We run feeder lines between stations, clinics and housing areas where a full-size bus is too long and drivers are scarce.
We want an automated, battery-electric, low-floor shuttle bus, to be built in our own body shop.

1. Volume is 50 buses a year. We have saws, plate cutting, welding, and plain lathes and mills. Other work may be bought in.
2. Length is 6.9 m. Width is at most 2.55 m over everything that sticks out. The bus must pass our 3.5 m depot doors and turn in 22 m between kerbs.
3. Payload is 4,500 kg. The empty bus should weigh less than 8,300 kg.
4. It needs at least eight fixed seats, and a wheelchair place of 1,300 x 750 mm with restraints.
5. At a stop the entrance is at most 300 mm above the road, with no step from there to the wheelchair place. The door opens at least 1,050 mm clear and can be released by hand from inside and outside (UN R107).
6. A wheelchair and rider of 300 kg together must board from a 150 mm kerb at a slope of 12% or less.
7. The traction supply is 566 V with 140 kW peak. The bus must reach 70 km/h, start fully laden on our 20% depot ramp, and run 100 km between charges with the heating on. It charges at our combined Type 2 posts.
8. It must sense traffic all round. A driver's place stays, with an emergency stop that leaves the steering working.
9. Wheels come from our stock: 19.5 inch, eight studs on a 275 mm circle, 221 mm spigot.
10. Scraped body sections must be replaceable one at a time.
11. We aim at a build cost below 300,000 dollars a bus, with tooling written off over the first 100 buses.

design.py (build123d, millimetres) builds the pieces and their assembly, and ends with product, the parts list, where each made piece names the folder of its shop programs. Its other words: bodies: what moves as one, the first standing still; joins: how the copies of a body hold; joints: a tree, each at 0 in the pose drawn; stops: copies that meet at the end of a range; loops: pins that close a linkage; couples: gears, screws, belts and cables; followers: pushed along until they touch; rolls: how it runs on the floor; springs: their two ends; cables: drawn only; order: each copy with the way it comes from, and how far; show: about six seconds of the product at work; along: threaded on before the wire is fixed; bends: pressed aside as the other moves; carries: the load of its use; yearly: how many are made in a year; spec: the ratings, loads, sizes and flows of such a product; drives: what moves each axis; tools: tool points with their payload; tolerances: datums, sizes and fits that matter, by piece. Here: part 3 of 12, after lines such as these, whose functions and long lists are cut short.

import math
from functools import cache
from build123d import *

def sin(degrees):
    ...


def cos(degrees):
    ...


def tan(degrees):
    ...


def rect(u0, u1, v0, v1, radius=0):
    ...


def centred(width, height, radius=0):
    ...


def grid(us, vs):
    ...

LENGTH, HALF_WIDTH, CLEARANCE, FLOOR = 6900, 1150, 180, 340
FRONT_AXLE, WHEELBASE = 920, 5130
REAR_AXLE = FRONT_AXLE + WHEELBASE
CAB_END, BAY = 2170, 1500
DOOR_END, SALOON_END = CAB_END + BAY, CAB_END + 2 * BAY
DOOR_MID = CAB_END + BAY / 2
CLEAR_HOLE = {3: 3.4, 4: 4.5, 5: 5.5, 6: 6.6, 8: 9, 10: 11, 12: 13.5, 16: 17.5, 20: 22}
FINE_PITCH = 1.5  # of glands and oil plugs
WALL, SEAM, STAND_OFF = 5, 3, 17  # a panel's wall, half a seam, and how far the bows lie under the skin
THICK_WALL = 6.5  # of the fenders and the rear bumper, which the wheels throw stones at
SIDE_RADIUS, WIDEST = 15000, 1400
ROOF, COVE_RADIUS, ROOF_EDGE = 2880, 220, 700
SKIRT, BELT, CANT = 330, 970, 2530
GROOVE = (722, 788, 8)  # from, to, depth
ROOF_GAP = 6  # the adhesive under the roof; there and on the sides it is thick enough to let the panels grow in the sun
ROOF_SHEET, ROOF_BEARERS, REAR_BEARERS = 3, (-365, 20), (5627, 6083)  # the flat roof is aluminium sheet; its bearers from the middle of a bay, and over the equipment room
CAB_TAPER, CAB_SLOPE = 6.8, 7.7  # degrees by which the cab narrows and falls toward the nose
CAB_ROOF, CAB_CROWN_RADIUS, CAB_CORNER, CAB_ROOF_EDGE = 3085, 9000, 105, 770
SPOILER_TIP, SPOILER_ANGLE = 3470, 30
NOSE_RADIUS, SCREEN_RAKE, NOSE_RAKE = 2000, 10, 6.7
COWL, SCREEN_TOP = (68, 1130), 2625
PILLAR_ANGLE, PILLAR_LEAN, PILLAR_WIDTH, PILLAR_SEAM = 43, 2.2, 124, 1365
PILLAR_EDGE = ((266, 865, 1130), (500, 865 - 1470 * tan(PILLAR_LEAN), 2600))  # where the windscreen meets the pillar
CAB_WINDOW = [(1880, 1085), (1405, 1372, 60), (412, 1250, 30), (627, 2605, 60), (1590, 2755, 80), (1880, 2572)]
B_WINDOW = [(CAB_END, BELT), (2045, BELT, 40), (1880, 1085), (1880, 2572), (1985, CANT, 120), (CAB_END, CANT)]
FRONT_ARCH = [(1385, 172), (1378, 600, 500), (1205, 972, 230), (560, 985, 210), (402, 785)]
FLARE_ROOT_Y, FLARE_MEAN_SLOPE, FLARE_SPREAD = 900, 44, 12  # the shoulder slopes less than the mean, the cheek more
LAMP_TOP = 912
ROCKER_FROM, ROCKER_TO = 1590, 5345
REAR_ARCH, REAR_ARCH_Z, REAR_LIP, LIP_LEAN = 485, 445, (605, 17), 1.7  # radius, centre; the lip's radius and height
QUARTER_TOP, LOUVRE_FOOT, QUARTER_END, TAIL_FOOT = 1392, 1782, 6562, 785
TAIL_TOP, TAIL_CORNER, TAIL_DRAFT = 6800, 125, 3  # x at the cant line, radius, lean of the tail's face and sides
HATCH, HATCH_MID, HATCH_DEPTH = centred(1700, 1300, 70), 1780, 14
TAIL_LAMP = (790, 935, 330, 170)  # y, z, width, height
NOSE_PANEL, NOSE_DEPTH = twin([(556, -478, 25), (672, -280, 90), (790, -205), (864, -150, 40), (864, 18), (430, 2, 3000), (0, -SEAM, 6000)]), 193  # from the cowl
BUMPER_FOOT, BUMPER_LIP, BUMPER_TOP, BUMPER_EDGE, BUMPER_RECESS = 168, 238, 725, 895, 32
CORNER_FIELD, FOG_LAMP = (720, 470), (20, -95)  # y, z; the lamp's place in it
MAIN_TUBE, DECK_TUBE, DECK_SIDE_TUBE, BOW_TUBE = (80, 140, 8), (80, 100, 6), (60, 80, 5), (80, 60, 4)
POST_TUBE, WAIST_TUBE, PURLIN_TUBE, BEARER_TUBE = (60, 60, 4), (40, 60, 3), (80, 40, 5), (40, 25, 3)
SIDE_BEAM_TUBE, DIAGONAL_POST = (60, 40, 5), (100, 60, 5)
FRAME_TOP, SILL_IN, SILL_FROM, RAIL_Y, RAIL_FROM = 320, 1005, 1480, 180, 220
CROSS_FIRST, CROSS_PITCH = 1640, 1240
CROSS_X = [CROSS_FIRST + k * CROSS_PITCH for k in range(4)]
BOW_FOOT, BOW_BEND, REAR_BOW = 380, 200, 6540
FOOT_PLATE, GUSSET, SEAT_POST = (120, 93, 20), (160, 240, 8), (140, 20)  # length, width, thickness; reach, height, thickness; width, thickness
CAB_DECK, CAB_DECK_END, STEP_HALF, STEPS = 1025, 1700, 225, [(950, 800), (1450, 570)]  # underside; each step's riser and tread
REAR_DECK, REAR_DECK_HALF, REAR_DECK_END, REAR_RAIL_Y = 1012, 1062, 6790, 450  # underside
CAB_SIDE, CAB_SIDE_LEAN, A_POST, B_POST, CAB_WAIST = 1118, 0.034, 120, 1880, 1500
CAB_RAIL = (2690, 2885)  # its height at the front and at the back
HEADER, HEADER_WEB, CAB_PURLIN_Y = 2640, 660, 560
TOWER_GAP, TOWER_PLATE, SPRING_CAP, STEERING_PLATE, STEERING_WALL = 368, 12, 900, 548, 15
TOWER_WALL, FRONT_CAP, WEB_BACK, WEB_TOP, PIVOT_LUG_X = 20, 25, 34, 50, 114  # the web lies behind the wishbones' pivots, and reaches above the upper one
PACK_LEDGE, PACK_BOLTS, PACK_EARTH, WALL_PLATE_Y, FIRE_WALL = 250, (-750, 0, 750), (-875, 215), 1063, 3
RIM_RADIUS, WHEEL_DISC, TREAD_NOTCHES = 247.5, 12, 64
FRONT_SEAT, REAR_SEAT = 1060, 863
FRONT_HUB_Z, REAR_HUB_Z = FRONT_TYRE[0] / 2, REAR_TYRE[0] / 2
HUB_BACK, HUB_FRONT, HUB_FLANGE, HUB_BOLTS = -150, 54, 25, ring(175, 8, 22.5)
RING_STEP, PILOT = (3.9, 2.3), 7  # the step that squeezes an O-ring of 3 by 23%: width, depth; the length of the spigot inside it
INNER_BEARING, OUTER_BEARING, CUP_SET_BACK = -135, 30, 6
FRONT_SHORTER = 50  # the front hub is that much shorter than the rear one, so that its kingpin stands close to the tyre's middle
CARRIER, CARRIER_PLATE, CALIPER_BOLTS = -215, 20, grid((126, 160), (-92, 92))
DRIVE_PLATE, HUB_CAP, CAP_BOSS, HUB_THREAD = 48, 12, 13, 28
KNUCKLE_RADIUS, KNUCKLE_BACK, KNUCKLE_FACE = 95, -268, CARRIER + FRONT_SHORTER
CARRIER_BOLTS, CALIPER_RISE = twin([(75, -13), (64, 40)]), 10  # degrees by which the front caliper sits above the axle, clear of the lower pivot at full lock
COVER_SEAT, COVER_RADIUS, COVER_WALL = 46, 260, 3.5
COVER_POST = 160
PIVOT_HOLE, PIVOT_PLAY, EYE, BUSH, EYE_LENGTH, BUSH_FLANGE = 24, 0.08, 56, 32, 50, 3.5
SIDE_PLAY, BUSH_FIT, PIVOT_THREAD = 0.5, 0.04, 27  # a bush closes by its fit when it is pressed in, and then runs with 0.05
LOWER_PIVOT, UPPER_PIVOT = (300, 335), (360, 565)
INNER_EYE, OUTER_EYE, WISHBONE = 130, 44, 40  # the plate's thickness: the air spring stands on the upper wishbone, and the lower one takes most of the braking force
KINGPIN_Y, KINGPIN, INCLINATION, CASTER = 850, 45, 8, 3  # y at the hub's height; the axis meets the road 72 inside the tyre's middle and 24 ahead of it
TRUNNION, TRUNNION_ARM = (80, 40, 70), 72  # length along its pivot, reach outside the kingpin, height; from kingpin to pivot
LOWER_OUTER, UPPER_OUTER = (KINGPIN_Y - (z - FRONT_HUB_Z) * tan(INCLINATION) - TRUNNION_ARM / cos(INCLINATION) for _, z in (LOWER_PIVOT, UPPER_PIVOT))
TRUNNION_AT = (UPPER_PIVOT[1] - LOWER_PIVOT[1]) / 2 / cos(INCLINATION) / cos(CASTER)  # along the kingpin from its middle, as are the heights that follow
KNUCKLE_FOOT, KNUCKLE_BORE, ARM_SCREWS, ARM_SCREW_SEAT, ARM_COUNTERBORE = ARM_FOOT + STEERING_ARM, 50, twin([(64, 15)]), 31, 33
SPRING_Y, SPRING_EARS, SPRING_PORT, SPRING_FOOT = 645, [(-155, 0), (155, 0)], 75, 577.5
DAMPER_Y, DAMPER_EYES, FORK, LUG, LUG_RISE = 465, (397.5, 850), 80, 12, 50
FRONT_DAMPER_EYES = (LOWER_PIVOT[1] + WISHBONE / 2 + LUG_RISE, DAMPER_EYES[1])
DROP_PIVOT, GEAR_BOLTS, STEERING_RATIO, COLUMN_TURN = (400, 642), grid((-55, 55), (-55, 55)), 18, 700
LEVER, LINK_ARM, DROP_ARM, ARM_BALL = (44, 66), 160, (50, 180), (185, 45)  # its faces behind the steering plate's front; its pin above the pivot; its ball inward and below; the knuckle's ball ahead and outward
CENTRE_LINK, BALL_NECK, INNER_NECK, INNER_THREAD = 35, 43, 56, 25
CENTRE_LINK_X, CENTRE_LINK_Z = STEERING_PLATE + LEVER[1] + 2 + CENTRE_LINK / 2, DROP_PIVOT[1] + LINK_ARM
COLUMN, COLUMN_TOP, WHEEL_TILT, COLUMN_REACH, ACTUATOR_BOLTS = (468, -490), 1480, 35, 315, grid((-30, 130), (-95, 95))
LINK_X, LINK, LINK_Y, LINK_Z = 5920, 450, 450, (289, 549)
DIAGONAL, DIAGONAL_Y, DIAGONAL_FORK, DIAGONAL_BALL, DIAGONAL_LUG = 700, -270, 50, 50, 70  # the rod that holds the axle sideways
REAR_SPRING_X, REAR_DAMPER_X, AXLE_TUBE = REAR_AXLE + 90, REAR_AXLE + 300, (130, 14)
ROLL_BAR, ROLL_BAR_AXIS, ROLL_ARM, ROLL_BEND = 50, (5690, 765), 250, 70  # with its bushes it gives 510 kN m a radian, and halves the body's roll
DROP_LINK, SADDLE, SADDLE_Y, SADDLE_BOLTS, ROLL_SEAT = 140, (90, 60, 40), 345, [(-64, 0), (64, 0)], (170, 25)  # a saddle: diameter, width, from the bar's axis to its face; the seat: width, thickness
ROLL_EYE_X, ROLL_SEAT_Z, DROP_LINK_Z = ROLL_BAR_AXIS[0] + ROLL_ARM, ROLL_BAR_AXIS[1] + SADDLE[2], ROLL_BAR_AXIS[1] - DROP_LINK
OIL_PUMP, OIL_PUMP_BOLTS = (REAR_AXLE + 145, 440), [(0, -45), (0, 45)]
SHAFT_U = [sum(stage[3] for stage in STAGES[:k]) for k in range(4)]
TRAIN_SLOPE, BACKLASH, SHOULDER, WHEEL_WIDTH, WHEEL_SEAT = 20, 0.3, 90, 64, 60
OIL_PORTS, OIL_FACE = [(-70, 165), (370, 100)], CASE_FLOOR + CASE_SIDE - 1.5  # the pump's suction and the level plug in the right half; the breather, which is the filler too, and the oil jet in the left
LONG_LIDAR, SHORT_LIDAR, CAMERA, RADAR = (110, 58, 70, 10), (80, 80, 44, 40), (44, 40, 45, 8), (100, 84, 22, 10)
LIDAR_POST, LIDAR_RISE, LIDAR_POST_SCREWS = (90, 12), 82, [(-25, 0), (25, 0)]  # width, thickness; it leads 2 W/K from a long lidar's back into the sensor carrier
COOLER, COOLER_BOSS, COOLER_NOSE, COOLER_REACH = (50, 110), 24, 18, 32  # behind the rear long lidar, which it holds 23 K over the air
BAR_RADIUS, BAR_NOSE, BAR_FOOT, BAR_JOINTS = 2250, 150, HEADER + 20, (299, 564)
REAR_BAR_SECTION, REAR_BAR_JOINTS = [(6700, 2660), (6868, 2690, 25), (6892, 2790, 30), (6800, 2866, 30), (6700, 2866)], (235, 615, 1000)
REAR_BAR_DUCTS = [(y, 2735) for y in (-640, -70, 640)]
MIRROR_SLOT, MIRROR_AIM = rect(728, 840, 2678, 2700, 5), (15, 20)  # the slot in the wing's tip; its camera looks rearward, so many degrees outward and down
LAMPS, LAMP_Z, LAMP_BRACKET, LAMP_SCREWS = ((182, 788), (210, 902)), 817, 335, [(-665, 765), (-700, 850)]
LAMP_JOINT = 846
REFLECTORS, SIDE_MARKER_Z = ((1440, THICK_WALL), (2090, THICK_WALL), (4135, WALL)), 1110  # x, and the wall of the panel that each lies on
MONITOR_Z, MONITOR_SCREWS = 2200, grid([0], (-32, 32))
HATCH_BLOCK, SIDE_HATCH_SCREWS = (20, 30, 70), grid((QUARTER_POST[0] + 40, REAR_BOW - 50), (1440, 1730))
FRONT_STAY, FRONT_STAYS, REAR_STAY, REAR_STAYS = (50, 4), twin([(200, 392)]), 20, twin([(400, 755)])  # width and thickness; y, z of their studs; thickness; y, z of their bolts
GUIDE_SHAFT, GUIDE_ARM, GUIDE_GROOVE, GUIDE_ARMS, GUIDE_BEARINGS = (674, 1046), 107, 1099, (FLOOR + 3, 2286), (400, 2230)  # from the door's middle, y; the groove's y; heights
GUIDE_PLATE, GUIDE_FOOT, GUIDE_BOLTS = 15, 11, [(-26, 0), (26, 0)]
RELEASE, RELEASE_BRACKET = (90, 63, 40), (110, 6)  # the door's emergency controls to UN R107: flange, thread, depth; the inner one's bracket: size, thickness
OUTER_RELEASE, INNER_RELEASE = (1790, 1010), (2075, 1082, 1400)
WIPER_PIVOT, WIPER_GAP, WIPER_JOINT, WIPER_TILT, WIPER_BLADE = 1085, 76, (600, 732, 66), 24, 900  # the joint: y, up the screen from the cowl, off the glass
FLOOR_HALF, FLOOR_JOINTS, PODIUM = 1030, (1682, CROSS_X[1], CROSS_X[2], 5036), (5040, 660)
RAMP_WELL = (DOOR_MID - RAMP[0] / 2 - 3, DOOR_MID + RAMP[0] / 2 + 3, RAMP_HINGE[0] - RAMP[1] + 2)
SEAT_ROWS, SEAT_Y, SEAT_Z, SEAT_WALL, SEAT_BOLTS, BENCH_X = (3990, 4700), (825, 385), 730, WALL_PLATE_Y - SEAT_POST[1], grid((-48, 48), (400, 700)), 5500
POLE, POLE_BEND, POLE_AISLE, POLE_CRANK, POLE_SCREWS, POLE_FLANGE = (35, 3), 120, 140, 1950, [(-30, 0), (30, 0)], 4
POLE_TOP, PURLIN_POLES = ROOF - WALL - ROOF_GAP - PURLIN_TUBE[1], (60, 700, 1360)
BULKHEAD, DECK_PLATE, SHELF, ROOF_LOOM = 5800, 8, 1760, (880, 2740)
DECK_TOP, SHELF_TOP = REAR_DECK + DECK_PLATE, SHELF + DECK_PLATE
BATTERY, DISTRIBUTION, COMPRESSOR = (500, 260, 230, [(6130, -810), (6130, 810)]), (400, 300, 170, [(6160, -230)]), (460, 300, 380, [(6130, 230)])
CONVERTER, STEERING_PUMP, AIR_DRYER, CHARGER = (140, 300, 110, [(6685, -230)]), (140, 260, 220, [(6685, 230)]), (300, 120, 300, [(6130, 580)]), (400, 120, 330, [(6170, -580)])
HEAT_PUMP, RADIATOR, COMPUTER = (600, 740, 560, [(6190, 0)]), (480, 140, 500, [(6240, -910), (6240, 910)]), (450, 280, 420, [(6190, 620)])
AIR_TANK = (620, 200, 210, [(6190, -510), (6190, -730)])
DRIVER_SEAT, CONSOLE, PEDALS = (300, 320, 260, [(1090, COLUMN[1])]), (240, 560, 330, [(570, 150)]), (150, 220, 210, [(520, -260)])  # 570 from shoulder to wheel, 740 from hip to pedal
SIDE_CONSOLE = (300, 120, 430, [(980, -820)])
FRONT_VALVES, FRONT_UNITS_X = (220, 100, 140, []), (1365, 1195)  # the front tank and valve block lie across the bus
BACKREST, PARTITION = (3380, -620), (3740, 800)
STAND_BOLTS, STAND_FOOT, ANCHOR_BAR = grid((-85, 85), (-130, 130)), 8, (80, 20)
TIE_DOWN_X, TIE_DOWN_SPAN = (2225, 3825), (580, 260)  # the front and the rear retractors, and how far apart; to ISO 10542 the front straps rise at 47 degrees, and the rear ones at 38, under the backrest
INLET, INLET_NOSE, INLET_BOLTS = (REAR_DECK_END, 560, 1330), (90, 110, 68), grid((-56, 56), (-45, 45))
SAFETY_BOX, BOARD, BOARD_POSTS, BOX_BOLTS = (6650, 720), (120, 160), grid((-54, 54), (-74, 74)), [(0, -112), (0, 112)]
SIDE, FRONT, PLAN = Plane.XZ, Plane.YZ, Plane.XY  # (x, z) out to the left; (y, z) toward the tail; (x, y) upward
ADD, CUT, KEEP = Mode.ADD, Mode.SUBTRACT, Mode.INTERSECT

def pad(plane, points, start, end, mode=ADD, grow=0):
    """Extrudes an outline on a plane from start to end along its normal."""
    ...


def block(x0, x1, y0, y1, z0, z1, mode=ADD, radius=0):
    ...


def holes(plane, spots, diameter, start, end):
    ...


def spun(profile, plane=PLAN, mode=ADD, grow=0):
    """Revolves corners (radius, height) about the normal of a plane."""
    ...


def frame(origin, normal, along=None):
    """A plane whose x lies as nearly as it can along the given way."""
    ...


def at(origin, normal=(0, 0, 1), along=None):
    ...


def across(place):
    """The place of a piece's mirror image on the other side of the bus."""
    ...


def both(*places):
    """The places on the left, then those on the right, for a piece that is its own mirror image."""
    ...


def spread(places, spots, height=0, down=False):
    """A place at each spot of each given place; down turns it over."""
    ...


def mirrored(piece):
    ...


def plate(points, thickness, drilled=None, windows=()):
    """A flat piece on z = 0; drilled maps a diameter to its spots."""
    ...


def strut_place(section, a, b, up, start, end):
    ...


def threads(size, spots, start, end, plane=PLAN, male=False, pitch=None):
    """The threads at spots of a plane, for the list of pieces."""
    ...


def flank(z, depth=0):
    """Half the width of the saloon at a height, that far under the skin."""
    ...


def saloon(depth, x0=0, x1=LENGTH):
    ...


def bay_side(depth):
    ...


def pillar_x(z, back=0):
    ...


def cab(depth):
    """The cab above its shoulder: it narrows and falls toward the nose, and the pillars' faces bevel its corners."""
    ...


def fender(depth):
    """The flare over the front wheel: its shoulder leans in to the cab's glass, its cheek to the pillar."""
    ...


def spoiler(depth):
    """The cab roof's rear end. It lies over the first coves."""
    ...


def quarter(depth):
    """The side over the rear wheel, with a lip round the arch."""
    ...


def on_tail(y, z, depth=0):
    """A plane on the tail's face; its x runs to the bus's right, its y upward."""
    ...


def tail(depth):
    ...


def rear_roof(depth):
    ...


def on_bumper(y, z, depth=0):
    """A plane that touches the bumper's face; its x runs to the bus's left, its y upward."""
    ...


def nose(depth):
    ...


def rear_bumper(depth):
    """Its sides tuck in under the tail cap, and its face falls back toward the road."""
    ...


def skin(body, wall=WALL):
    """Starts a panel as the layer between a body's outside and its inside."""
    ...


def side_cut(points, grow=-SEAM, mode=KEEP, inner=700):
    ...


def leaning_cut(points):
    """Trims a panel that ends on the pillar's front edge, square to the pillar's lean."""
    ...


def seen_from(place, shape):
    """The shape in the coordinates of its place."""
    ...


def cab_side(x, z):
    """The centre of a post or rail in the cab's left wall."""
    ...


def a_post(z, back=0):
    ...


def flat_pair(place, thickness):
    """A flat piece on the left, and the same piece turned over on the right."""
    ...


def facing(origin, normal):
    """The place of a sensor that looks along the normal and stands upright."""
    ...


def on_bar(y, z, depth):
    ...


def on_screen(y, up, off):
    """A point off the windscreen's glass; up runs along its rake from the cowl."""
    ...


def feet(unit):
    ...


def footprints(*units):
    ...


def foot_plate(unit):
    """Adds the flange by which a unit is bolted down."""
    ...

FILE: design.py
def cabinet(unit, fins=0, fan=0):
    length, width, height, _ = unit
    with BuildPart() as part:
        foot_plate(unit)
        pad(PLAN, centred(length, width, 16), 6, height - 18 * bool(fins))
        for k in range(fins):
            y = (width - 40) * (k / (fins - 1) - 0.5)
            block(20 - length / 2, length / 2 - 20, y - 2.5, y + 2.5, height - 18, height)
        for s in (-1, 1) if fan else ():
            spun(rect(fan / 8, fan / 2, width / 2 - 30, width / 2), frame((0, 0, height / 2), (0, s, 0)), CUT)
    return part.part


def floor_panel(k):
    x0, x1, y = RAMP_WELL
    spots = [(x + u, y + v) for x, y in POLE_FEET for u, v in POLE_SCREWS]
    feet = [rect(x - FOOT_PLATE[0] / 2 - 8, x + FOOT_PLATE[0] / 2 + 8, *sorted((s * (SILL_IN - 4), s * 1200)), 6) for x in BOW_X[:2] for s in (-1, 1)]
    return plate(rect(FLOOR_JOINTS[k] + 1, FLOOR_JOINTS[k + 1] - 1, -FLOOR_HALF, FLOOR_HALF, 6), FLOOR - FRAME_TOP, {3.5: spots, 14: FLOOR_BOLTS + TIE_DOWNS}, [rect(x0, x1, y, 1200, 6), *feet])


def seat_support(reach, seat, sense):
    """A cantilever from the left wall, with its diagonal strut, and an armrest beside the seat on the aisle."""
    arm = 235 - seat
    with BuildPart() as part:
        block(-70, 70, -SEAT_WALL, 8 - SEAT_WALL, SEAT_BOLTS[0][1] - 35, SEAT_Z)
        block(-25, 25, -SEAT_WALL, reach - SEAT_WALL, SEAT_Z - 40, SEAT_Z)
        pad(FRONT, [(-SEAT_WALL, SEAT_BOLTS[0][1] - 20), (reach * 0.8 - SEAT_WALL, SEAT_Z - 30), (reach * 0.8 - SEAT_WALL - 70, SEAT_Z - 30), (-SEAT_WALL, SEAT_BOLTS[0][1] + 20)], -18, 18)
        holes(SIDE, SEAT_BOLTS, CLEAR_HOLE[10], SEAT_WALL - 8, SEAT_WALL)
        pad(SIDE, [(sense * x, SEAT_Z + z, r) for x, z, r in ARMREST], -arm - 20, 20 - arm)
    return part.part


def pole_path():
    """The corners (y, z) of a cranked pole, from its foot."""
    height, shift = POLE_TOP - FLOOR - 2 * POLE_FLANGE, ROOF_EDGE - POLE_AISLE
    return [(0, 0), (0, POLE_CRANK - FLOOR), (-shift, POLE_CRANK - FLOOR + shift), (-shift, height)]


# Where the copies stand, and outlines that pieces share
HERE = [Location()]
ON_PILLAR = at((0, -PILLAR_EDGE[0][1], COWL[1]), (0, -cos(PILLAR_LEAN), sin(PILLAR_LEAN)))
LEANING = ON_PILLAR * Rot(-90, 0, 0)
ON_NOSE = Pos(COWL[0], 0, COWL[1]) * Rot(0, NOSE_RAKE, 0)
ON_CAB_ROOF = Pos(CAB_END, 0, CAB_ROOF) * Rot(0, -CAB_SLOPE, 0)
ON_FENDER, ON_TAIL = Pos(FRONT_AXLE, -HALF_WIDTH, BELT), Pos(QUARTER_END, 0, TAIL_FOOT)
BAYS = [Pos(DOOR_MID, 0, 0), Pos(DOOR_MID + BAY, 0, 0)]
WINDOW_BAYS = [*BAYS, BAYS[1] * Rot(0, 0, 180)]
PANE = rect(-BAY / 2, BAY / 2, BELT, CANT)
QUARTER_PANE = [(SALOON_END, BELT), (5715, QUARTER_TOP), (5900, 1512), (5888, LOUVRE_FOOT), (SALOON_END, CANT - 8)]
LOUVRE = [(SALOON_END + 8, CANT), (5888, LOUVRE_FOOT + 6), (QUARTER_END, LOUVRE_FOOT + 6), (QUARTER_END, CANT)]
SIDE_HATCH = [(5900, QUARTER_TOP), (QUARTER_END, QUARTER_TOP), (QUARTER_END, LOUVRE_FOOT), (5890, LOUVRE_FOOT), (5902, 1512)]

CAB_OUT = (cab_side(1000, 0) - cab_side(0, 0)).cross(cab_side(0, 1000) - cab_side(0, 0)).normalized()
A_WAY = (a_post(CANT) - a_post(0)).normalized()
A_BACK = A_WAY.cross(CAB_OUT)
A_STEP = POST_TUBE[0] / 2 / A_BACK.dot((cab_side(1000, 0) - cab_side(0, 0)).normalized())
B_BACK = (cab_side(B_POST, 1000) - cab_side(B_POST, 0)).normalized().cross(CAB_OUT)
BOW_FRONT = CAB_END - BOW_TUBE[0] / 2
A_POST_RUN = (POST_TUBE, a_post(CAB_DECK + 5), a_post(CAB_RAIL[0] + 40), CAB_OUT, (0, 0, 1), (0, 0, 1))

ON_A_POST = at(a_post(CAB_WAIST) + CAB_OUT * math.copysign(POST_TUBE[1] / 2, CAB_OUT.Y), CAB_OUT * math.copysign(1, CAB_OUT.Y))  # on its inner face
CAB_RAIL_RUN = (POST_TUBE, a_post(CAB_RAIL[0], A_STEP), cab_side(BOW_FRONT - 4, CAB_RAIL[1]), CAB_OUT, A_BACK, (1, 0, 0))
RAIL_UP = CAB_OUT.cross((CAB_RAIL_RUN[2] - CAB_RAIL_RUN[1]).normalized())
B_TOP = ((CAB_RAIL_RUN[1] - cab_side(B_POST, 0)).dot(RAIL_UP) - POST_TUBE[0] / 2) / (cab_side(B_POST, 1) - cab_side(B_POST, 0)).dot(RAIL_UP)
BEAM_Z = CAB_DECK + 5 + SIDE_BEAM_TUBE[1] / 2  # the side beams lie on the deck, out of the tyres' way
B_POST_RUN = (POST_TUBE, cab_side(B_POST, BEAM_Z + SIDE_BEAM_TUBE[1] / 2), cab_side(B_POST, B_TOP), CAB_OUT, (0, 0, 1), RAIL_UP)
B_STEP = (cab_side(1, 0) - cab_side(0, 0)) * (POST_TUBE[0] / 2 / (cab_side(1, 0) - cab_side(0, 0)).dot(B_BACK))
CAB_WAIST_RUN = (WAIST_TUBE, a_post(CAB_WAIST, A_STEP), cab_side(B_POST, CAB_WAIST) - B_STEP, CAB_OUT, A_BACK, B_BACK)
SIDE_BEAM_RUN = (SIDE_BEAM_TUBE, a_post(BEAM_Z, A_STEP), cab_side(BOW_FRONT, BEAM_Z), (0, 0, 1), A_BACK, (1, 0, 0))


def tie(centre, normal):
    """A tube across the cab, between the inner faces of two members; centre lies on the left one's axis."""
    end = centre + Vector(0, POST_TUBE[1] / 2 / abs(normal.Y), 0)
    return POST_TUBE, end, Vector(end.X, -end.Y, end.Z), (0, 0, 1), normal, Vector(normal.X, -normal.Y, normal.Z)


COWL_TIE_RUN, HEADER_TIE_RUN = tie(a_post(COWL[1] - 33), CAB_OUT), tie(a_post(HEADER - 30), CAB_OUT)
PURLIN_TURN = math.degrees(math.asin(CAB_PURLIN_Y / CAB_CROWN_RADIUS))
PURLIN_AXIS = Plane(ON_CAB_ROOF * Pos(0, 0, -CAB_CROWN_RADIUS) * Rot(PURLIN_TURN, 0, 0) * Pos(0, 0, CAB_CROWN_RADIUS - WALL - ROOF_GAP - WAIST_TUBE[0] / 2))
CAB_PURLIN_RUN = ((WAIST_TUBE[1], WAIST_TUBE[0], WAIST_TUBE[2]), *(PURLIN_AXIS.origin + PURLIN_AXIS.x_dir * ((x - PURLIN_AXIS.origin.X) / PURLIN_AXIS.x_dir.X) for x in (HEADER_WEB, BOW_FRONT - 4)), PURLIN_AXIS.z_dir, (1, 0, 0), (1, 0, 0))
CAB_PURLIN_LENGTH = (CAB_PURLIN_RUN[2] - CAB_PURLIN_RUN[1]).length
STEP_FOLDS = [(STEPS[0][0] - 3, CAB_DECK), (STEPS[0][0] - 3, STEPS[0][1]), (STEPS[1][0], STEPS[0][1]), (STEPS[1][0], STEPS[1][1]), (CROSS_FIRST + 25, STEPS[1][1]), (CROSS_FIRST + 25, FRAME_TOP)]
PIVOT_SPAN, WEB_LEAN = math.dist(LOWER_PIVOT, UPPER_PIVOT), math.degrees(math.atan2(UPPER_PIVOT[0] - LOWER_PIVOT[0], UPPER_PIVOT[1] - LOWER_PIVOT[1]))
ON_PIVOTS = Pos(0, *LOWER_PIVOT) * Rot(-WEB_LEAN, 0, 0)
BOW_X = (CAB_END, DOOR_END, SALOON_END)
BAY_CLEAR, REAR_CLEAR = BAY - BOW_TUBE[0], REAR_BOW - SALOON_END - BOW_TUBE[0]
ROOF_BEARER_X = [*(bay.position.X + x for bay in BAYS for x in ROOF_BEARERS), *REAR_BEARERS]
CANT_RAIL = Pos(40, 20 - flank(CANT, STAND_OFF), CANT - 30)
WAIST_RAIL = Pos(40, -WALL_PLATE_Y - 3 - WAIST_TUBE[1] / 2, BELT) * Rot(90, 0, 0)  # it lies flat, as the seats pull it inward
PURLIN = Pos(40, -ROOF_EDGE, ROOF - WALL - ROOF_GAP - PURLIN_TUBE[1] / 2)
LEDGES = [Pos(x + s * 65, 0, PACK_LEDGE) for k, x in enumerate(CROSS_X) for s in (-1, 1) if 0 < k + s / 2 < 3]

RING_SEAT = 1.5 - RING_STEP[1]
CORNERS = [Pos(FRONT_AXLE, 0, 0) * Rot(0, 0, turn) for turn in (180, 0)]
FRONT_ENDS, REAR_ENDS = (both(at((x, -y, z), (0, -1, 0))) for x, y, z in ((FRONT_AXLE, FRONT_SEAT, FRONT_HUB_Z), (REAR_AXLE, REAR_SEAT, REAR_HUB_Z)))
WHEEL_ENDS, MIDDLE = FRONT_ENDS + REAR_ENDS, [(0, 0)]
HUB_BACKS = [*spread(FRONT_ENDS, MIDDLE, FRONT_SHORTER), *REAR_ENDS]
BRAKES = [*both(HUB_BACKS[0] * Rot(0, 0, CALIPER_RISE)), *(end * Rot(0, 0, 180) for end in REAR_ENDS)]  # the front calipers lie behind their axle, the rear ones ahead of theirs
FRONT_CARRIERS = flat_pair(FRONT_ENDS[0] * Pos(0, 0, KNUCKLE_FACE), CARRIER_PLATE)
HUB_BEARINGS = [place for end, back in zip(WHEEL_ENDS, HUB_BACKS) for place in (back * Pos(0, 0, INNER_BEARING), end * Pos(0, 0, OUTER_BEARING) * Rot(180, 0, 0))]
REAR_WHEELS = [end * place for end in REAR_ENDS for place in (Location(), Pos(0, 0, 2 * WHEEL_DISC) * Rot(180, 0, 0))]
COVERS = [*spread(FRONT_ENDS, MIDDLE, COVER_SEAT), *spread(REAR_ENDS, MIDDLE, COVER_SEAT + DRIVE_PLATE + COVER_POST)]
SPRINGS = [*(corner * Pos(0, SPRING_Y, 0) for corner in CORNERS), *(Pos(REAR_SPRING_X, 0, 0) * Rot(0, 0, turn) * Pos(0, LINK_Y, 0) for turn in (180, 0))]
DAMPERS = [*(Pos(FRONT_AXLE, y, 0) * Rot(0, 0, 90) for y in (-DAMPER_Y, DAMPER_Y)), *(Pos(REAR_DAMPER_X, y, 0) for y in (-LINK_Y, LINK_Y))]
EYES = [corner * at((s * x, y, z), (s, 0, 0)) for (inner, z), outer in ((LOWER_PIVOT, LOWER_OUTER), (UPPER_PIVOT, UPPER_OUTER)) for corner in CORNERS for s in (-1, 1)
        for x, y in ((INNER_EYE + EYE_LENGTH, inner), (-OUTER_EYE, outer))]
SHORT_GRIP, FORK_GRIP, LONG_GRIP = TOWER_GAP // 2 + TOWER_WALL - PIVOT_LUG_X, FORK + 2 * LUG, 2 * (OUTER_EYE + EYE_LENGTH)
INNER_PIVOTS = spread(EYES[::2], MIDDLE, TOWER_GAP / 2 + TOWER_WALL - INNER_EYE - EYE_LENGTH)
OUTER_PIVOTS = both(*(at((FRONT_AXLE + LONG_GRIP / 2, -y, z), (1, 0, 0)) for y, z in ((LOWER_OUTER, LOWER_PIVOT[1]), (UPPER_OUTER, UPPER_PIVOT[1]))))
DAMPER_PIVOTS = [place * at((0, -FORK_GRIP / 2, eyes[k]), (0, -1, 0)) for k in (0, 1) for place, eyes in zip(DAMPERS, 2 * [FRONT_DAMPER_EYES] + 2 * [DAMPER_EYES])]
LINK_PIVOTS = [at((x, s * (LINK_Y - FORK_GRIP / 2), z), (0, -s, 0)) for x in (LINK_X, LINK_X - LINK) for s in (-1, 1) for z in LINK_Z]
DIAGONAL_ENDS = [Vector(LINK_X - LINK, DIAGONAL_Y + math.sqrt(DIAGONAL ** 2 - LINK ** 2), REAR_HUB_Z), Vector(LINK_X, DIAGONAL_Y, REAR_HUB_Z)]
DIAGONAL_GRIP = DIAGONAL_FORK + 2 * LUG
DIAGONAL_PIVOTS = [Pos(end) * Pos(0, 0, DIAGONAL_GRIP / 2) for end in DIAGONAL_ENDS]
ROLL_PIVOTS = [at((ROLL_EYE_X, s * (LINK_Y - FORK_GRIP / 2), z), (0, -s, 0)) for z in (DROP_LINK_Z, ROLL_BAR_AXIS[1]) for s in (-1, 1)]
ON_ROLL_BAR, ON_OIL_PUMP = Pos(ROLL_BAR_AXIS[0], 0, ROLL_BAR_AXIS[1]), at((OIL_PUMP[0], LINK_Y - FORK / 2 - LUG, OIL_PUMP[1]), (0, -1, 0))
SADDLES = spread([ON_ROLL_BAR], grid([0], (-SADDLE_Y, SADDLE_Y)))
KINGPINS = both(Pos(FRONT_AXLE, -(LOWER_OUTER + UPPER_OUTER) / 2, (LOWER_PIVOT[1] + UPPER_PIVOT[1]) / 2) * Rot(-INCLINATION, 0, 0) * Pos(0, -TRUNNION_ARM, 0) * Rot(0, CASTER, 0))
KINGPIN_IN_KNUCKLE = FRONT_ENDS[0].inverse() * KINGPINS[0]
TRUNNIONS = both(KINGPINS[0] * Pos(0, 0, -TRUNNION_AT) * Rot(0, 180, 0), KINGPINS[0] * Pos(0, 0, TRUNNION_AT))
GEAR_SEAT, IDLER_SEAT = (Pos(STEERING_PLATE, s * DROP_PIVOT[0], DROP_PIVOT[1]) for s in (-1, 1))
WORM = [(COLUMN[0] - STEERING_PLATE, COLUMN[1] + DROP_PIVOT[0])]
INNER_BALLS = both(GEAR_SEAT * at((LEVER[1] + INNER_NECK, DROP_ARM[0], -DROP_ARM[1]), (1, 0, 0)))
OUTER_BALLS = both(KINGPINS[0] * Pos(-ARM_BALL[0], -ARM_BALL[1], KNUCKLE_FOOT + BALL_NECK))
BALLS = [ball.position for pair in zip(INNER_BALLS, OUTER_BALLS) for ball in pair]
TRACK_RODS = both(strut_place(None, *BALLS[:2], (0, 0, 1), None, None))
ON_DECK = Pos(*COLUMN, CAB_DECK + 5)
WHEEL_AXIS = Pos(*COLUMN, COLUMN_TOP) * Rot(0, WHEEL_TILT, 0)
TRAIN = at((REAR_AXLE, 0, REAR_HUB_Z), (0, 1, 0), (cos(TRAIN_SLOPE), 0, sin(TRAIN_SLOPE)))
HALVES = [TRAIN * Rot(180, 0, 0), TRAIN]
SHAFTS = [TRAIN * Pos(u, 0, 0) for u in SHAFT_U]  # every pinion has an odd count, and so turns a tooth to its wheel's gap
SHAFT_BEARINGS = [half * Pos(u, 0, SHOULDER) for u in SHAFT_U[1:3] for half in HALVES]
MOTOR, INVERTER = (half * Pos(SHAFT_U[3], 0, 0) for half in HALVES)
OIL_FILLER, OIL_JET, OIL_SUCTION, OIL_LEVEL = spread(HALVES, OIL_PORTS, OIL_FACE)
FINAL_KEY, MIDDLE_KEY, ROTOR_KEY = (23, 57, 18, 56), (23, -57, 18, 56), (17, -280, 14, 100)
CALIPER_THREADS = threads(16, CALIPER_BOLTS, CARRIER + CARRIER_PLATE, HUB_BACK - 21)
PLUG_THREAD = threads(16, MIDDLE, 0, -12, male=True, pitch=FINE_PITCH)
DROP_THREAD = threads(20, [(0, LINK_ARM)], CENTRE_LINK_X + CENTRE_LINK / 2 + 0.2 - STEERING_PLATE, CENTRE_LINK_X + CENTRE_LINK / 2 + PIVOT_THREAD - STEERING_PLATE, FRONT, True)

POD_PLACE = at((222, -BAR_JOINTS[1], BAR_FOOT), (0, 0, 1), (2, -7, 0))
WAIST_PLACE, MIRROR_PLACE = at((378, -905, 1345), (0, 0, 1), (7, -8, 0)), at((545, -890, 2486), (0, 5, 7), (5, -10, 7))
LAMP_DUCT = at((310, -LAMP_JOINT, 805), (0, 1, 0))
ON_REAR_BAR, ON_REAR_END = (Pos(TAIL_TOP, 0, 2760) * Rot(0, -lean, 0) for lean in (21, 29))
REAR_CHEEKS = [at((TAIL_TOP, y, 2760), (0, 0, 1), (0, 1, 0)) for y in (REAR_BAR_JOINTS[0] + 1, 1 - REAR_BAR_JOINTS[1])]
POD_LOOK = Vector(-cos(46), -sin(46), 0)
BAR_SHORT_LIDAR, BAR_CAMERA, BAR_LONG_LIDAR = on_bar(0, 2742, 36), on_bar(-205, 2752, 40), on_bar(200, BAR_FOOT + LIDAR_RISE, 38)
POD_LIDAR, POD_CAMERA, POD_RADAR = facing((383, -984, BAR_FOOT + LIDAR_RISE), POD_LOOK), facing((393, -978, 2812), POD_LOOK), facing((305, -700, BAR_FOOT + RADAR[1] / 2), (-0.96, -0.27, 0))
ON_POD_WINDOW = facing(POD_LIDAR.position + POD_LOOK * 10, POD_LOOK + Vector(0, 0, tan(13)))
ON_POD_FACET = facing((312, -810, 2775), (-0.965, -0.262, 0.286))
REAR_SHORT_LIDAR, REAR_LONG_LIDAR, REAR_CAMERA = (facing((6874, y, 2756), (1, 0, 0)) for y in (0, 145, -125))
REAR_BAR_RADAR = facing((6864, -760, 2748), (0.97, -0.04, -0.24))
WAIST_CAMERA, WAIST_RADAR = facing((770, -1214, 1318), (0, -0.75, -0.66)), facing((812, -1160, 1390), (0.97, 0.24, 0))
WAIST_INDICATOR, WAIST_MICROPHONE = facing((587, -1118, 1392), (-0.77, -0.64, 0)), at((640, -1060, 1279), (0, 0.18, -1))
MIRROR_CAMERA = facing((786, -1164, 2676), (cos(MIRROR_AIM[0]) * cos(MIRROR_AIM[1]), -sin(MIRROR_AIM[0]) * cos(MIRROR_AIM[1]), -sin(MIRROR_AIM[1])))
ON_COVE = facing((3450, -1096, 2684), (0, -cos(10), sin(10)))
SIDE_LIDAR = ON_COVE * Pos(8, -12, 58)
HEADLAMPS = [facing((x + 6, -y, LAMP_Z), (-1, 0, 0)) for x, y in LAMPS]
LAMP_MICROPHONE, LAMP_RADAR = facing((335, -1095, 770), (-0.55, -0.83, 0)), facing((335, -990, BUMPER_TOP - RADAR[1] / 2), (0, -1, 0))
RADAR_BRACKETS = [facing((RAIL_FROM - 40, 0, FRAME_TOP - 2), (-1, 0, 0)), facing((REAR_DECK_END + 30, 300, 730), (1, 0, 0))]
SIDE_LEAN = lambda z: (0, -flank(z) + HALF_WIDTH - SIDE_RADIUS, z - WIDEST)
GROOVE_MID = sum(GROOVE[:2]) / 2
SIDE_REFLECTORS = both(*(facing((x, -flank(GROOVE_MID, GROOVE[2] + WALL - wall - 0.05), GROOVE_MID), SIDE_LEAN(GROOVE_MID)) for x, wall in REFLECTORS))
SIDE_MARKER = facing((REAR_AXLE, -flank(SIDE_MARKER_Z), SIDE_MARKER_Z), SIDE_LEAN(SIDE_MARKER_Z))
MONITOR = at(a_post(MONITOR_Z) + A_BACK * POST_TUBE[0] / 2, A_BACK, Plane(ON_A_POST).z_dir)
HATCH_RADAR = facing((6200, -flank(1540, WALL + 0.07), 1540), SIDE_LEAN(1540))
HATCH_BLOCKS = both(*(facing((x, -flank(z, WALL), z), SIDE_LEAN(z)) for x, z in SIDE_HATCH_SCREWS))
REAR_BUMPER_LEAN = Vector(390, 0, 15).normalized()
REAR_BUMPER_BOLTS = [at(Vector(LENGTH - (z - 560) * REAR_BUMPER_LEAN.Z / REAR_BUMPER_LEAN.X, y, z), REAR_BUMPER_LEAN) for y, z in REAR_STAYS]
BUMPER_STUDS = [on_bumper(0, z, 30 + WALL).location * Pos(-y, 0, 0) * Rot(180, 0, 0) for y, z in FRONT_STAYS]
FRONT_STAY_FOLDS = [(32 + WALL, FRONT_STAYS[0][1] + 25), (32 + WALL, FRAME_TOP - 2), (RAIL_FROM - 20, FRAME_TOP - 2)]
BAY_CAMERA = facing((5862, 4 - flank(1430), 1430), (0, -1, 0))
PILLAR_FACE = -(Vector(PILLAR_EDGE[1]) - Vector(PILLAR_EDGE[0])).cross(Vector(-cos(PILLAR_ANGLE), -sin(PILLAR_ANGLE), 0)).normalized()
MARKER = across(facing(Vector(PILLAR_EDGE[1]) * 0.945 + Vector(PILLAR_EDGE[0]) * 0.055 + Vector(cos(PILLAR_ANGLE), sin(PILLAR_ANGLE), 0) * 48, PILLAR_FACE))
FOG_LAMP_PLACE = on_bumper(-CORNER_FIELD[0], CORNER_FIELD[1], BUMPER_RECESS).location * Pos(*FOG_LAMP, 0)
BUMPER_HOLES = both(FOG_LAMP_PLACE, on_bumper(-CORNER_FIELD[0], CORNER_FIELD[1], BUMPER_RECESS + 26).location * Pos(58, 125, 0))  # the lamps' leads, and the vents
TAIL_LAMPS = [on_tail(s * TAIL_LAMP[0], TAIL_LAMP[1], HATCH_DEPTH).location for s in (-1, 1)]
ON_HATCH = on_tail(0, HATCH_MID, HATCH_DEPTH).location
GUIDE_SEATS = [at((DOOR_MID + s * (BAY_CLEAR / 2 - GUIDE_PLATE), GUIDE_SHAFT[1], z), (-s, 0, 0)) for s in (-1, 1) for z in GUIDE_BEARINGS]
RELEASES = [across(facing((OUTER_RELEASE[0], -flank(OUTER_RELEASE[1]), OUTER_RELEASE[1]), SIDE_LEAN(OUTER_RELEASE[1]))), facing(INNER_RELEASE, (0, -1, 0))]
WIPER_AXIS = Vector(-cos(WIPER_TILT - SCREEN_RAKE), 0, -sin(WIPER_TILT - SCREEN_RAKE))
WIPER_ROOTS = [at((30, s * WIPER_GAP / 2, WIPER_PIVOT), WIPER_AXIS, (0, 1, 0)) for s in (-1, 1)]
WIPER_TIPS = [at(on_screen(*WIPER_JOINT) + Vector(0, s * WIPER_GAP / 2, 0), WIPER_AXIS, (0, 1, 0)) for s in (-1, 1)]
WIPER_SHIFTS = [Location(), Pos(0, WIPER_GAP, 0)]
LONG_LIDARS, SHORT_LIDARS = [BAR_LONG_LIDAR, *both(POD_LIDAR), REAR_LONG_LIDAR], [BAR_SHORT_LIDAR, REAR_SHORT_LIDAR, *both(SIDE_LIDAR)]
LIDAR_POSTS = [BAR_LONG_LIDAR, POD_LIDAR, across(POD_LIDAR) * Rot(0, 0, 180)]
LIDAR_FEET = spread([lidar * Pos(0, -LIDAR_RISE, -LONG_LIDAR[2] - LIDAR_POST[1] / 2) * Rot(90, 0, 0) for lidar in LIDAR_POSTS], LIDAR_POST_SCREWS)
RADARS = [*both(POD_RADAR), *both(REAR_BAR_RADAR), *both(WAIST_RADAR), *both(LAMP_RADAR), *both(HATCH_RADAR), *spread(RADAR_BRACKETS, [(0, 290)], RADAR[2] + 4)]

LOWER_UNITS, UPPER_UNITS = (BATTERY, DISTRIBUTION, COMPRESSOR, CONVERTER, STEERING_PUMP, AIR_DRYER, CHARGER), (HEAT_PUMP, RADIATOR, COMPUTER, AIR_TANK)
CAB_FEET, ACTUATOR_FEET = footprints(DRIVER_SEAT, CONSOLE, PEDALS, SIDE_CONSOLE), [(COLUMN[0] + u, COLUMN[1] + v) for u, v in ACTUATOR_BOLTS]
ON_VALVE_TRAY = [Pos(x, 0, FRAME_TOP + DECK_PLATE) * Rot(0, 0, 90) for x in FRONT_UNITS_X]
FRONT_FEET = [Pos(x + v, u, FRAME_TOP + DECK_PLATE + 6) for x, unit in zip(FRONT_UNITS_X, (AIR_TANK, FRONT_VALVES)) for u, v in feet(unit)]
DOOR_POLES = [(CAB_END + 40 + PURLIN_POLES[k], ROOF_EDGE) for k in (0, 2)]
AISLE_POLES = [(DOOR_END + 40 + PURLIN_POLES[k], -POLE_AISLE) for k in (0, 1)]
POLE_FEET, POLE_HEADS = DOOR_POLES + AISLE_POLES, DOOR_POLES + [(x, -ROOF_EDGE) for x, _ in AISLE_POLES]
FLOOR_BOLTS = [(x + u, y + v) for x, y in (BACKREST, PARTITION) for u, v in STAND_BOLTS]
TIE_DOWNS = [(x, BACKREST[1] + s * span / 2) for x, span in zip(TIE_DOWN_X, TIE_DOWN_SPAN) for s in (-1, 1)]
SEAT_SUPPORTS = [*(Pos(x, 0, 0) for x in SEAT_ROWS), Pos(SEAT_ROWS[1], 0, 0) * Rot(0, 0, 180)]
ARMREST = [(-60, 236, 12), (-60, 268, 14), (205, 262, 20), (205, 200, 20), (150, 200, 20), (120, 236, 40)]
SEATS = [*(Pos(x, -y, SEAT_Z) for x, y in grid(SEAT_ROWS, SEAT_Y)), Pos(SEAT_ROWS[1], SEAT_Y[0], SEAT_Z), *(Pos(BENCH_X, y, DECK_TOP + 46) for y in (-690, -230, 230, 690))]
BENCH_BOLTS = grid((BENCH_X - 50, BENCH_X + 50), (-880, -30, 880))

PODIUM_FOLDS = [(PODIUM[0] + 3, FRAME_TOP), (PODIUM[0] + 3, PODIUM[1]), (CROSS_X[3] - 25, PODIUM[1])]
PACKS = [Pos(x + CROSS_PITCH / 2, 0, 0) for x in CROSS_X[:3]]
PACK_HOLES = grid((65 - CROSS_PITCH / 2, CROSS_PITCH / 2 - 65), PACK_BOLTS)
ON_SAFETY_BOX, ON_INLET = Pos(*SAFETY_BOX, SHELF_TOP), at(INLET, (1, 0, 0))
EARTHS = [  # each unit's stud, and where its strap ends
    ((6420, -350, DECK_TOP), (6360, -350, 1075)), ((6420, 300, DECK_TOP), (6360, 300, 1100)), ((6100, -460, DECK_TOP), (6100, -520, 1075)), ((6555, -350, DECK_TOP), (6615, -350, 1075)),
    ((6555, 320, DECK_TOP), (6615, 320, 1075)), ((6560, 0, SHELF_TOP), (6490, 0, 1825)), ((6480, 560, SHELF_TOP), (6415, 560, 1825)), ((760, 100, CAB_DECK + 5), (690, 100, 1085))]
BATTERY_EARTHS, AXLE_EARTH, PACK_EARTHS = [(6460, s * 890, DECK_TOP) for s in (-1, 1)], (6540, 60, DECK_TOP), [(x + MAIN_TUBE[0] / 2, *PACK_EARTH) for x in CROSS_X[:3]]
EARTH_STUDS = [*(stud for stud, _ in EARTHS), *BATTERY_EARTHS, AXLE_EARTH]


def make_side_panel():
    with BuildPart() as part:
        skin(bay_side)
        side_cut(rect(-BAY / 2, BAY / 2, SKIRT - SEAM, BELT))
    return part.part


@cache
def make_left_fender():
    top = [(CAB_END, BELT), (2045, BELT, 40), *CAB_WINDOW[:2], CAB_WINDOW[2][:2], (pillar_x(LAMP_TOP, PILLAR_WIDTH - 6), LAMP_TOP - 35)]
    foot = [(ROCKER_FROM, 172, 30), (ROCKER_FROM + 95, SKIRT - SEAM, 50), (CAB_END, SKIRT - SEAM)]
    with BuildPart() as part:
        skin(fender, THICK_WALL)
        side_cut([*top, *FRONT_ARCH[::-1], *foot], inner=FLARE_ROOT_Y + 42)
    return seen_from(ON_FENDER, part.part)


def make_right_fender():
    """The door's outer emergency control sits in it."""
    with BuildPart() as part:
        add(mirrored(make_left_fender()))
        holes(frame((across(ON_FENDER).inverse() * RELEASES[0]).position, (0, 1, 0)), MIDDLE, RELEASE[1] + 2, -20, 10)
    return part.part


def pillar_cover(low, high):
    with BuildPart() as part:
        skin(cab)
        leaning_cut([(pillar_x(low, -30), low), (pillar_x(low, PILLAR_WIDTH - 2), low), (pillar_x(high, PILLAR_WIDTH - 2), high), (pillar_x(high, -30), high)])
        holes(Plane(MARKER), [(0, 0)], 8, -10, 0)
    return seen_from(LEANING, part.part)


@cache
def make_left_pillar_foot():
    return pillar_cover(LAMP_TOP, PILLAR_SEAM)


def make_right_pillar_foot():
    return mirrored(make_left_pillar_foot())


@cache
def make_left_pillar_cover():
    return pillar_cover(PILLAR_SEAM, CAB_WINDOW[3][1] - 1)


def make_right_pillar_cover():
    return mirrored(make_left_pillar_cover())


@cache
def make_left_cab_fairing():
    x, z = CAB_WINDOW[3][:2]
    with BuildPart() as part:
        skin(cab)
        side_cut([(300, z), (x, z), CAB_WINDOW[4], B_WINDOW[3], B_WINDOW[4], B_WINDOW[5], (CAB_END, 3300), (300, 3300)], inner=CAB_ROOF_EDGE + SEAM)
    return part.part


def make_right_cab_fairing():
    return mirrored(make_left_cab_fairing())


def make_cab_roof():
    edge = CAB_ROOF_EDGE - SEAM
    with BuildPart() as part:
        skin(cab)
        pad(Plane(ON_CAB_ROOF), [(-SEAM - 5, -edge), (-SEAM - 5, edge), (-1650, edge), (-1870, 0, 1400), (-1650, -edge)], -200, 50, KEEP)
    return seen_from(ON_CAB_ROOF, part.part)


@cache
def make_left_spoiler():
    """Its back is trimmed to the cove and the roof that it lies on."""
    drop = lambda z: SPOILER_TIP - (z - CANT) / tan(SPOILER_ANGLE)
    shoulder = [(COVE_RADIUS + 2) * cos(a) + flank(ROOF - COVE_RADIUS) - COVE_RADIUS for a in (10, 35, 60, 90)]
    heights = [ROOF - COVE_RADIUS + (COVE_RADIUS + 2) * sin(a) for a in (10, 35, 60, 90)]
    notch = [(SPOILER_TIP + 60, -1200), (SPOILER_TIP - 60, -1200), (SPOILER_TIP - 60, -flank(CANT + 30) - 2), (drop(heights[0]) - 8, -shoulder[0] - 3.5, 900), (drop(heights[1]) - 14, -shoulder[1] - 6, 300),
             (drop(heights[2]) - 16, -shoulder[2] - 6, 120), (drop(heights[3]) - 12, -shoulder[3] - 20, 60), (drop(heights[3]) - 12, 50), (SPOILER_TIP + 60, 50)]
    with BuildPart() as part:
        skin(spoiler)
        block(CAB_END + SEAM, SPOILER_TIP, -1200, -SEAM, CANT + SEAM, 3300, KEEP)
        pad(PLAN, notch, CANT - 50, 3300, CUT)
    return part.part


def make_right_spoiler():
    return mirrored(make_left_spoiler())


def bay_roof(depth):
    return saloon(depth, -BAY, BAY)


def make_cove():
    with BuildPart() as part:
        skin(bay_roof)
        block(SEAM - BAY / 2, BAY / 2 - SEAM, -1200, -ROOF_EDGE - SEAM, CANT + SEAM, ROOF + 10, KEEP)
    return part.part


@cache
def make_left_front_cove():
    with BuildPart() as part:
        add(make_cove())
        holes(Plane(BAYS[0].inverse() * SIDE_LIDAR), [(0, 0)], 24, -90, 0)
    return part.part


def make_right_front_cove():
    return mirrored(make_left_front_cove())


@cache
def make_left_rear_cove():
    with BuildPart() as part:
        skin(rear_roof)
        block(SALOON_END + SEAM, LENGTH, -1200, -ROOF_EDGE - SEAM, CANT + SEAM, ROOF + 10, KEEP)
    return part.part


def make_right_rear_cove():
    return mirrored(make_left_rear_cove())


def make_rear_roof():
    """The roof's rounded end, behind the last bow."""
    with BuildPart() as part:
        skin(rear_roof)
        block(REAR_BOW + SEAM, LENGTH, SEAM - ROOF_EDGE, ROOF_EDGE - SEAM, CANT + SEAM, ROOF + 10, KEEP)
        holes(FRONT, REAR_BAR_DUCTS, 20, 6700, LENGTH)
        holes(FRONT, [tuple(REAR_SHORT_LIDAR.position)[1:]], 16, 6700, LENGTH)  # for the key
        holes(FRONT, [tuple(REAR_LONG_LIDAR.position)[1:]], COOLER_BOSS + 1, 6700, LENGTH)  # for the cooler's boss
    return part.part


@cache
def make_left_quarter_panel():
    front, crown = REAR_AXLE - REAR_ARCH + 38, REAR_ARCH_Z + REAR_ARCH - SEAM
    with BuildPart() as part:
        skin(quarter)
        side_cut([(SALOON_END, SKIRT - SEAM), (ROCKER_TO, SKIRT - SEAM, 30), (ROCKER_TO + 10, 172), (front, 172, 70), (front, 700, 300), (REAR_AXLE - 200, crown, 430), (REAR_AXLE + 200, crown, 430),
                  (REAR_AXLE + 345, TAIL_FOOT + 6), (QUARTER_END, TAIL_FOOT + 6), (QUARTER_END, QUARTER_TOP), (5715, QUARTER_TOP, 20), (SALOON_END, BELT)])
        holes(Plane(SIDE_MARKER), MIDDLE, 8, -10, 1)
    return part.part


def make_right_quarter_panel():
    return mirrored(make_left_quarter_panel())


def make_tail_cap():
    with BuildPart() as part:
        skin(tail)
        block(QUARTER_END + SEAM, LENGTH, -1200, 1200, TAIL_FOOT + SEAM, CANT - SEAM, KEEP)
        pad(FRONT, [(y, z + HATCH_MID, r) for y, z, r in HATCH], QUARTER_END, LENGTH, CUT, -45)
        for lamp in TAIL_LAMPS:
            holes(Plane(lamp), [(0, 0)], 12, -10, 0)
    return seen_from(ON_TAIL, part.part)


def make_rear_bumper():
    with BuildPart() as part:
        skin(rear_bumper, THICK_WALL)
        block(QUARTER_END - 40, LENGTH + 20, -1200, 1200, 350, TAIL_FOOT - SEAM, KEEP)
        for place in REAR_BUMPER_BOLTS:
            holes(Plane(place), MIDDLE, 10, -10, 2)
    return seen_from(ON_TAIL, part.part)


def make_nose_panel():
    with BuildPart() as part:
        skin(nose)
        pad(Plane(ON_NOSE * FRONT.location), NOSE_PANEL, -50, NOSE_DEPTH, KEEP)
        for root in WIPER_ROOTS:
            holes(Plane(root), [(0, 0)], 30, -90, 0)
    return seen_from(ON_NOSE, part.part)
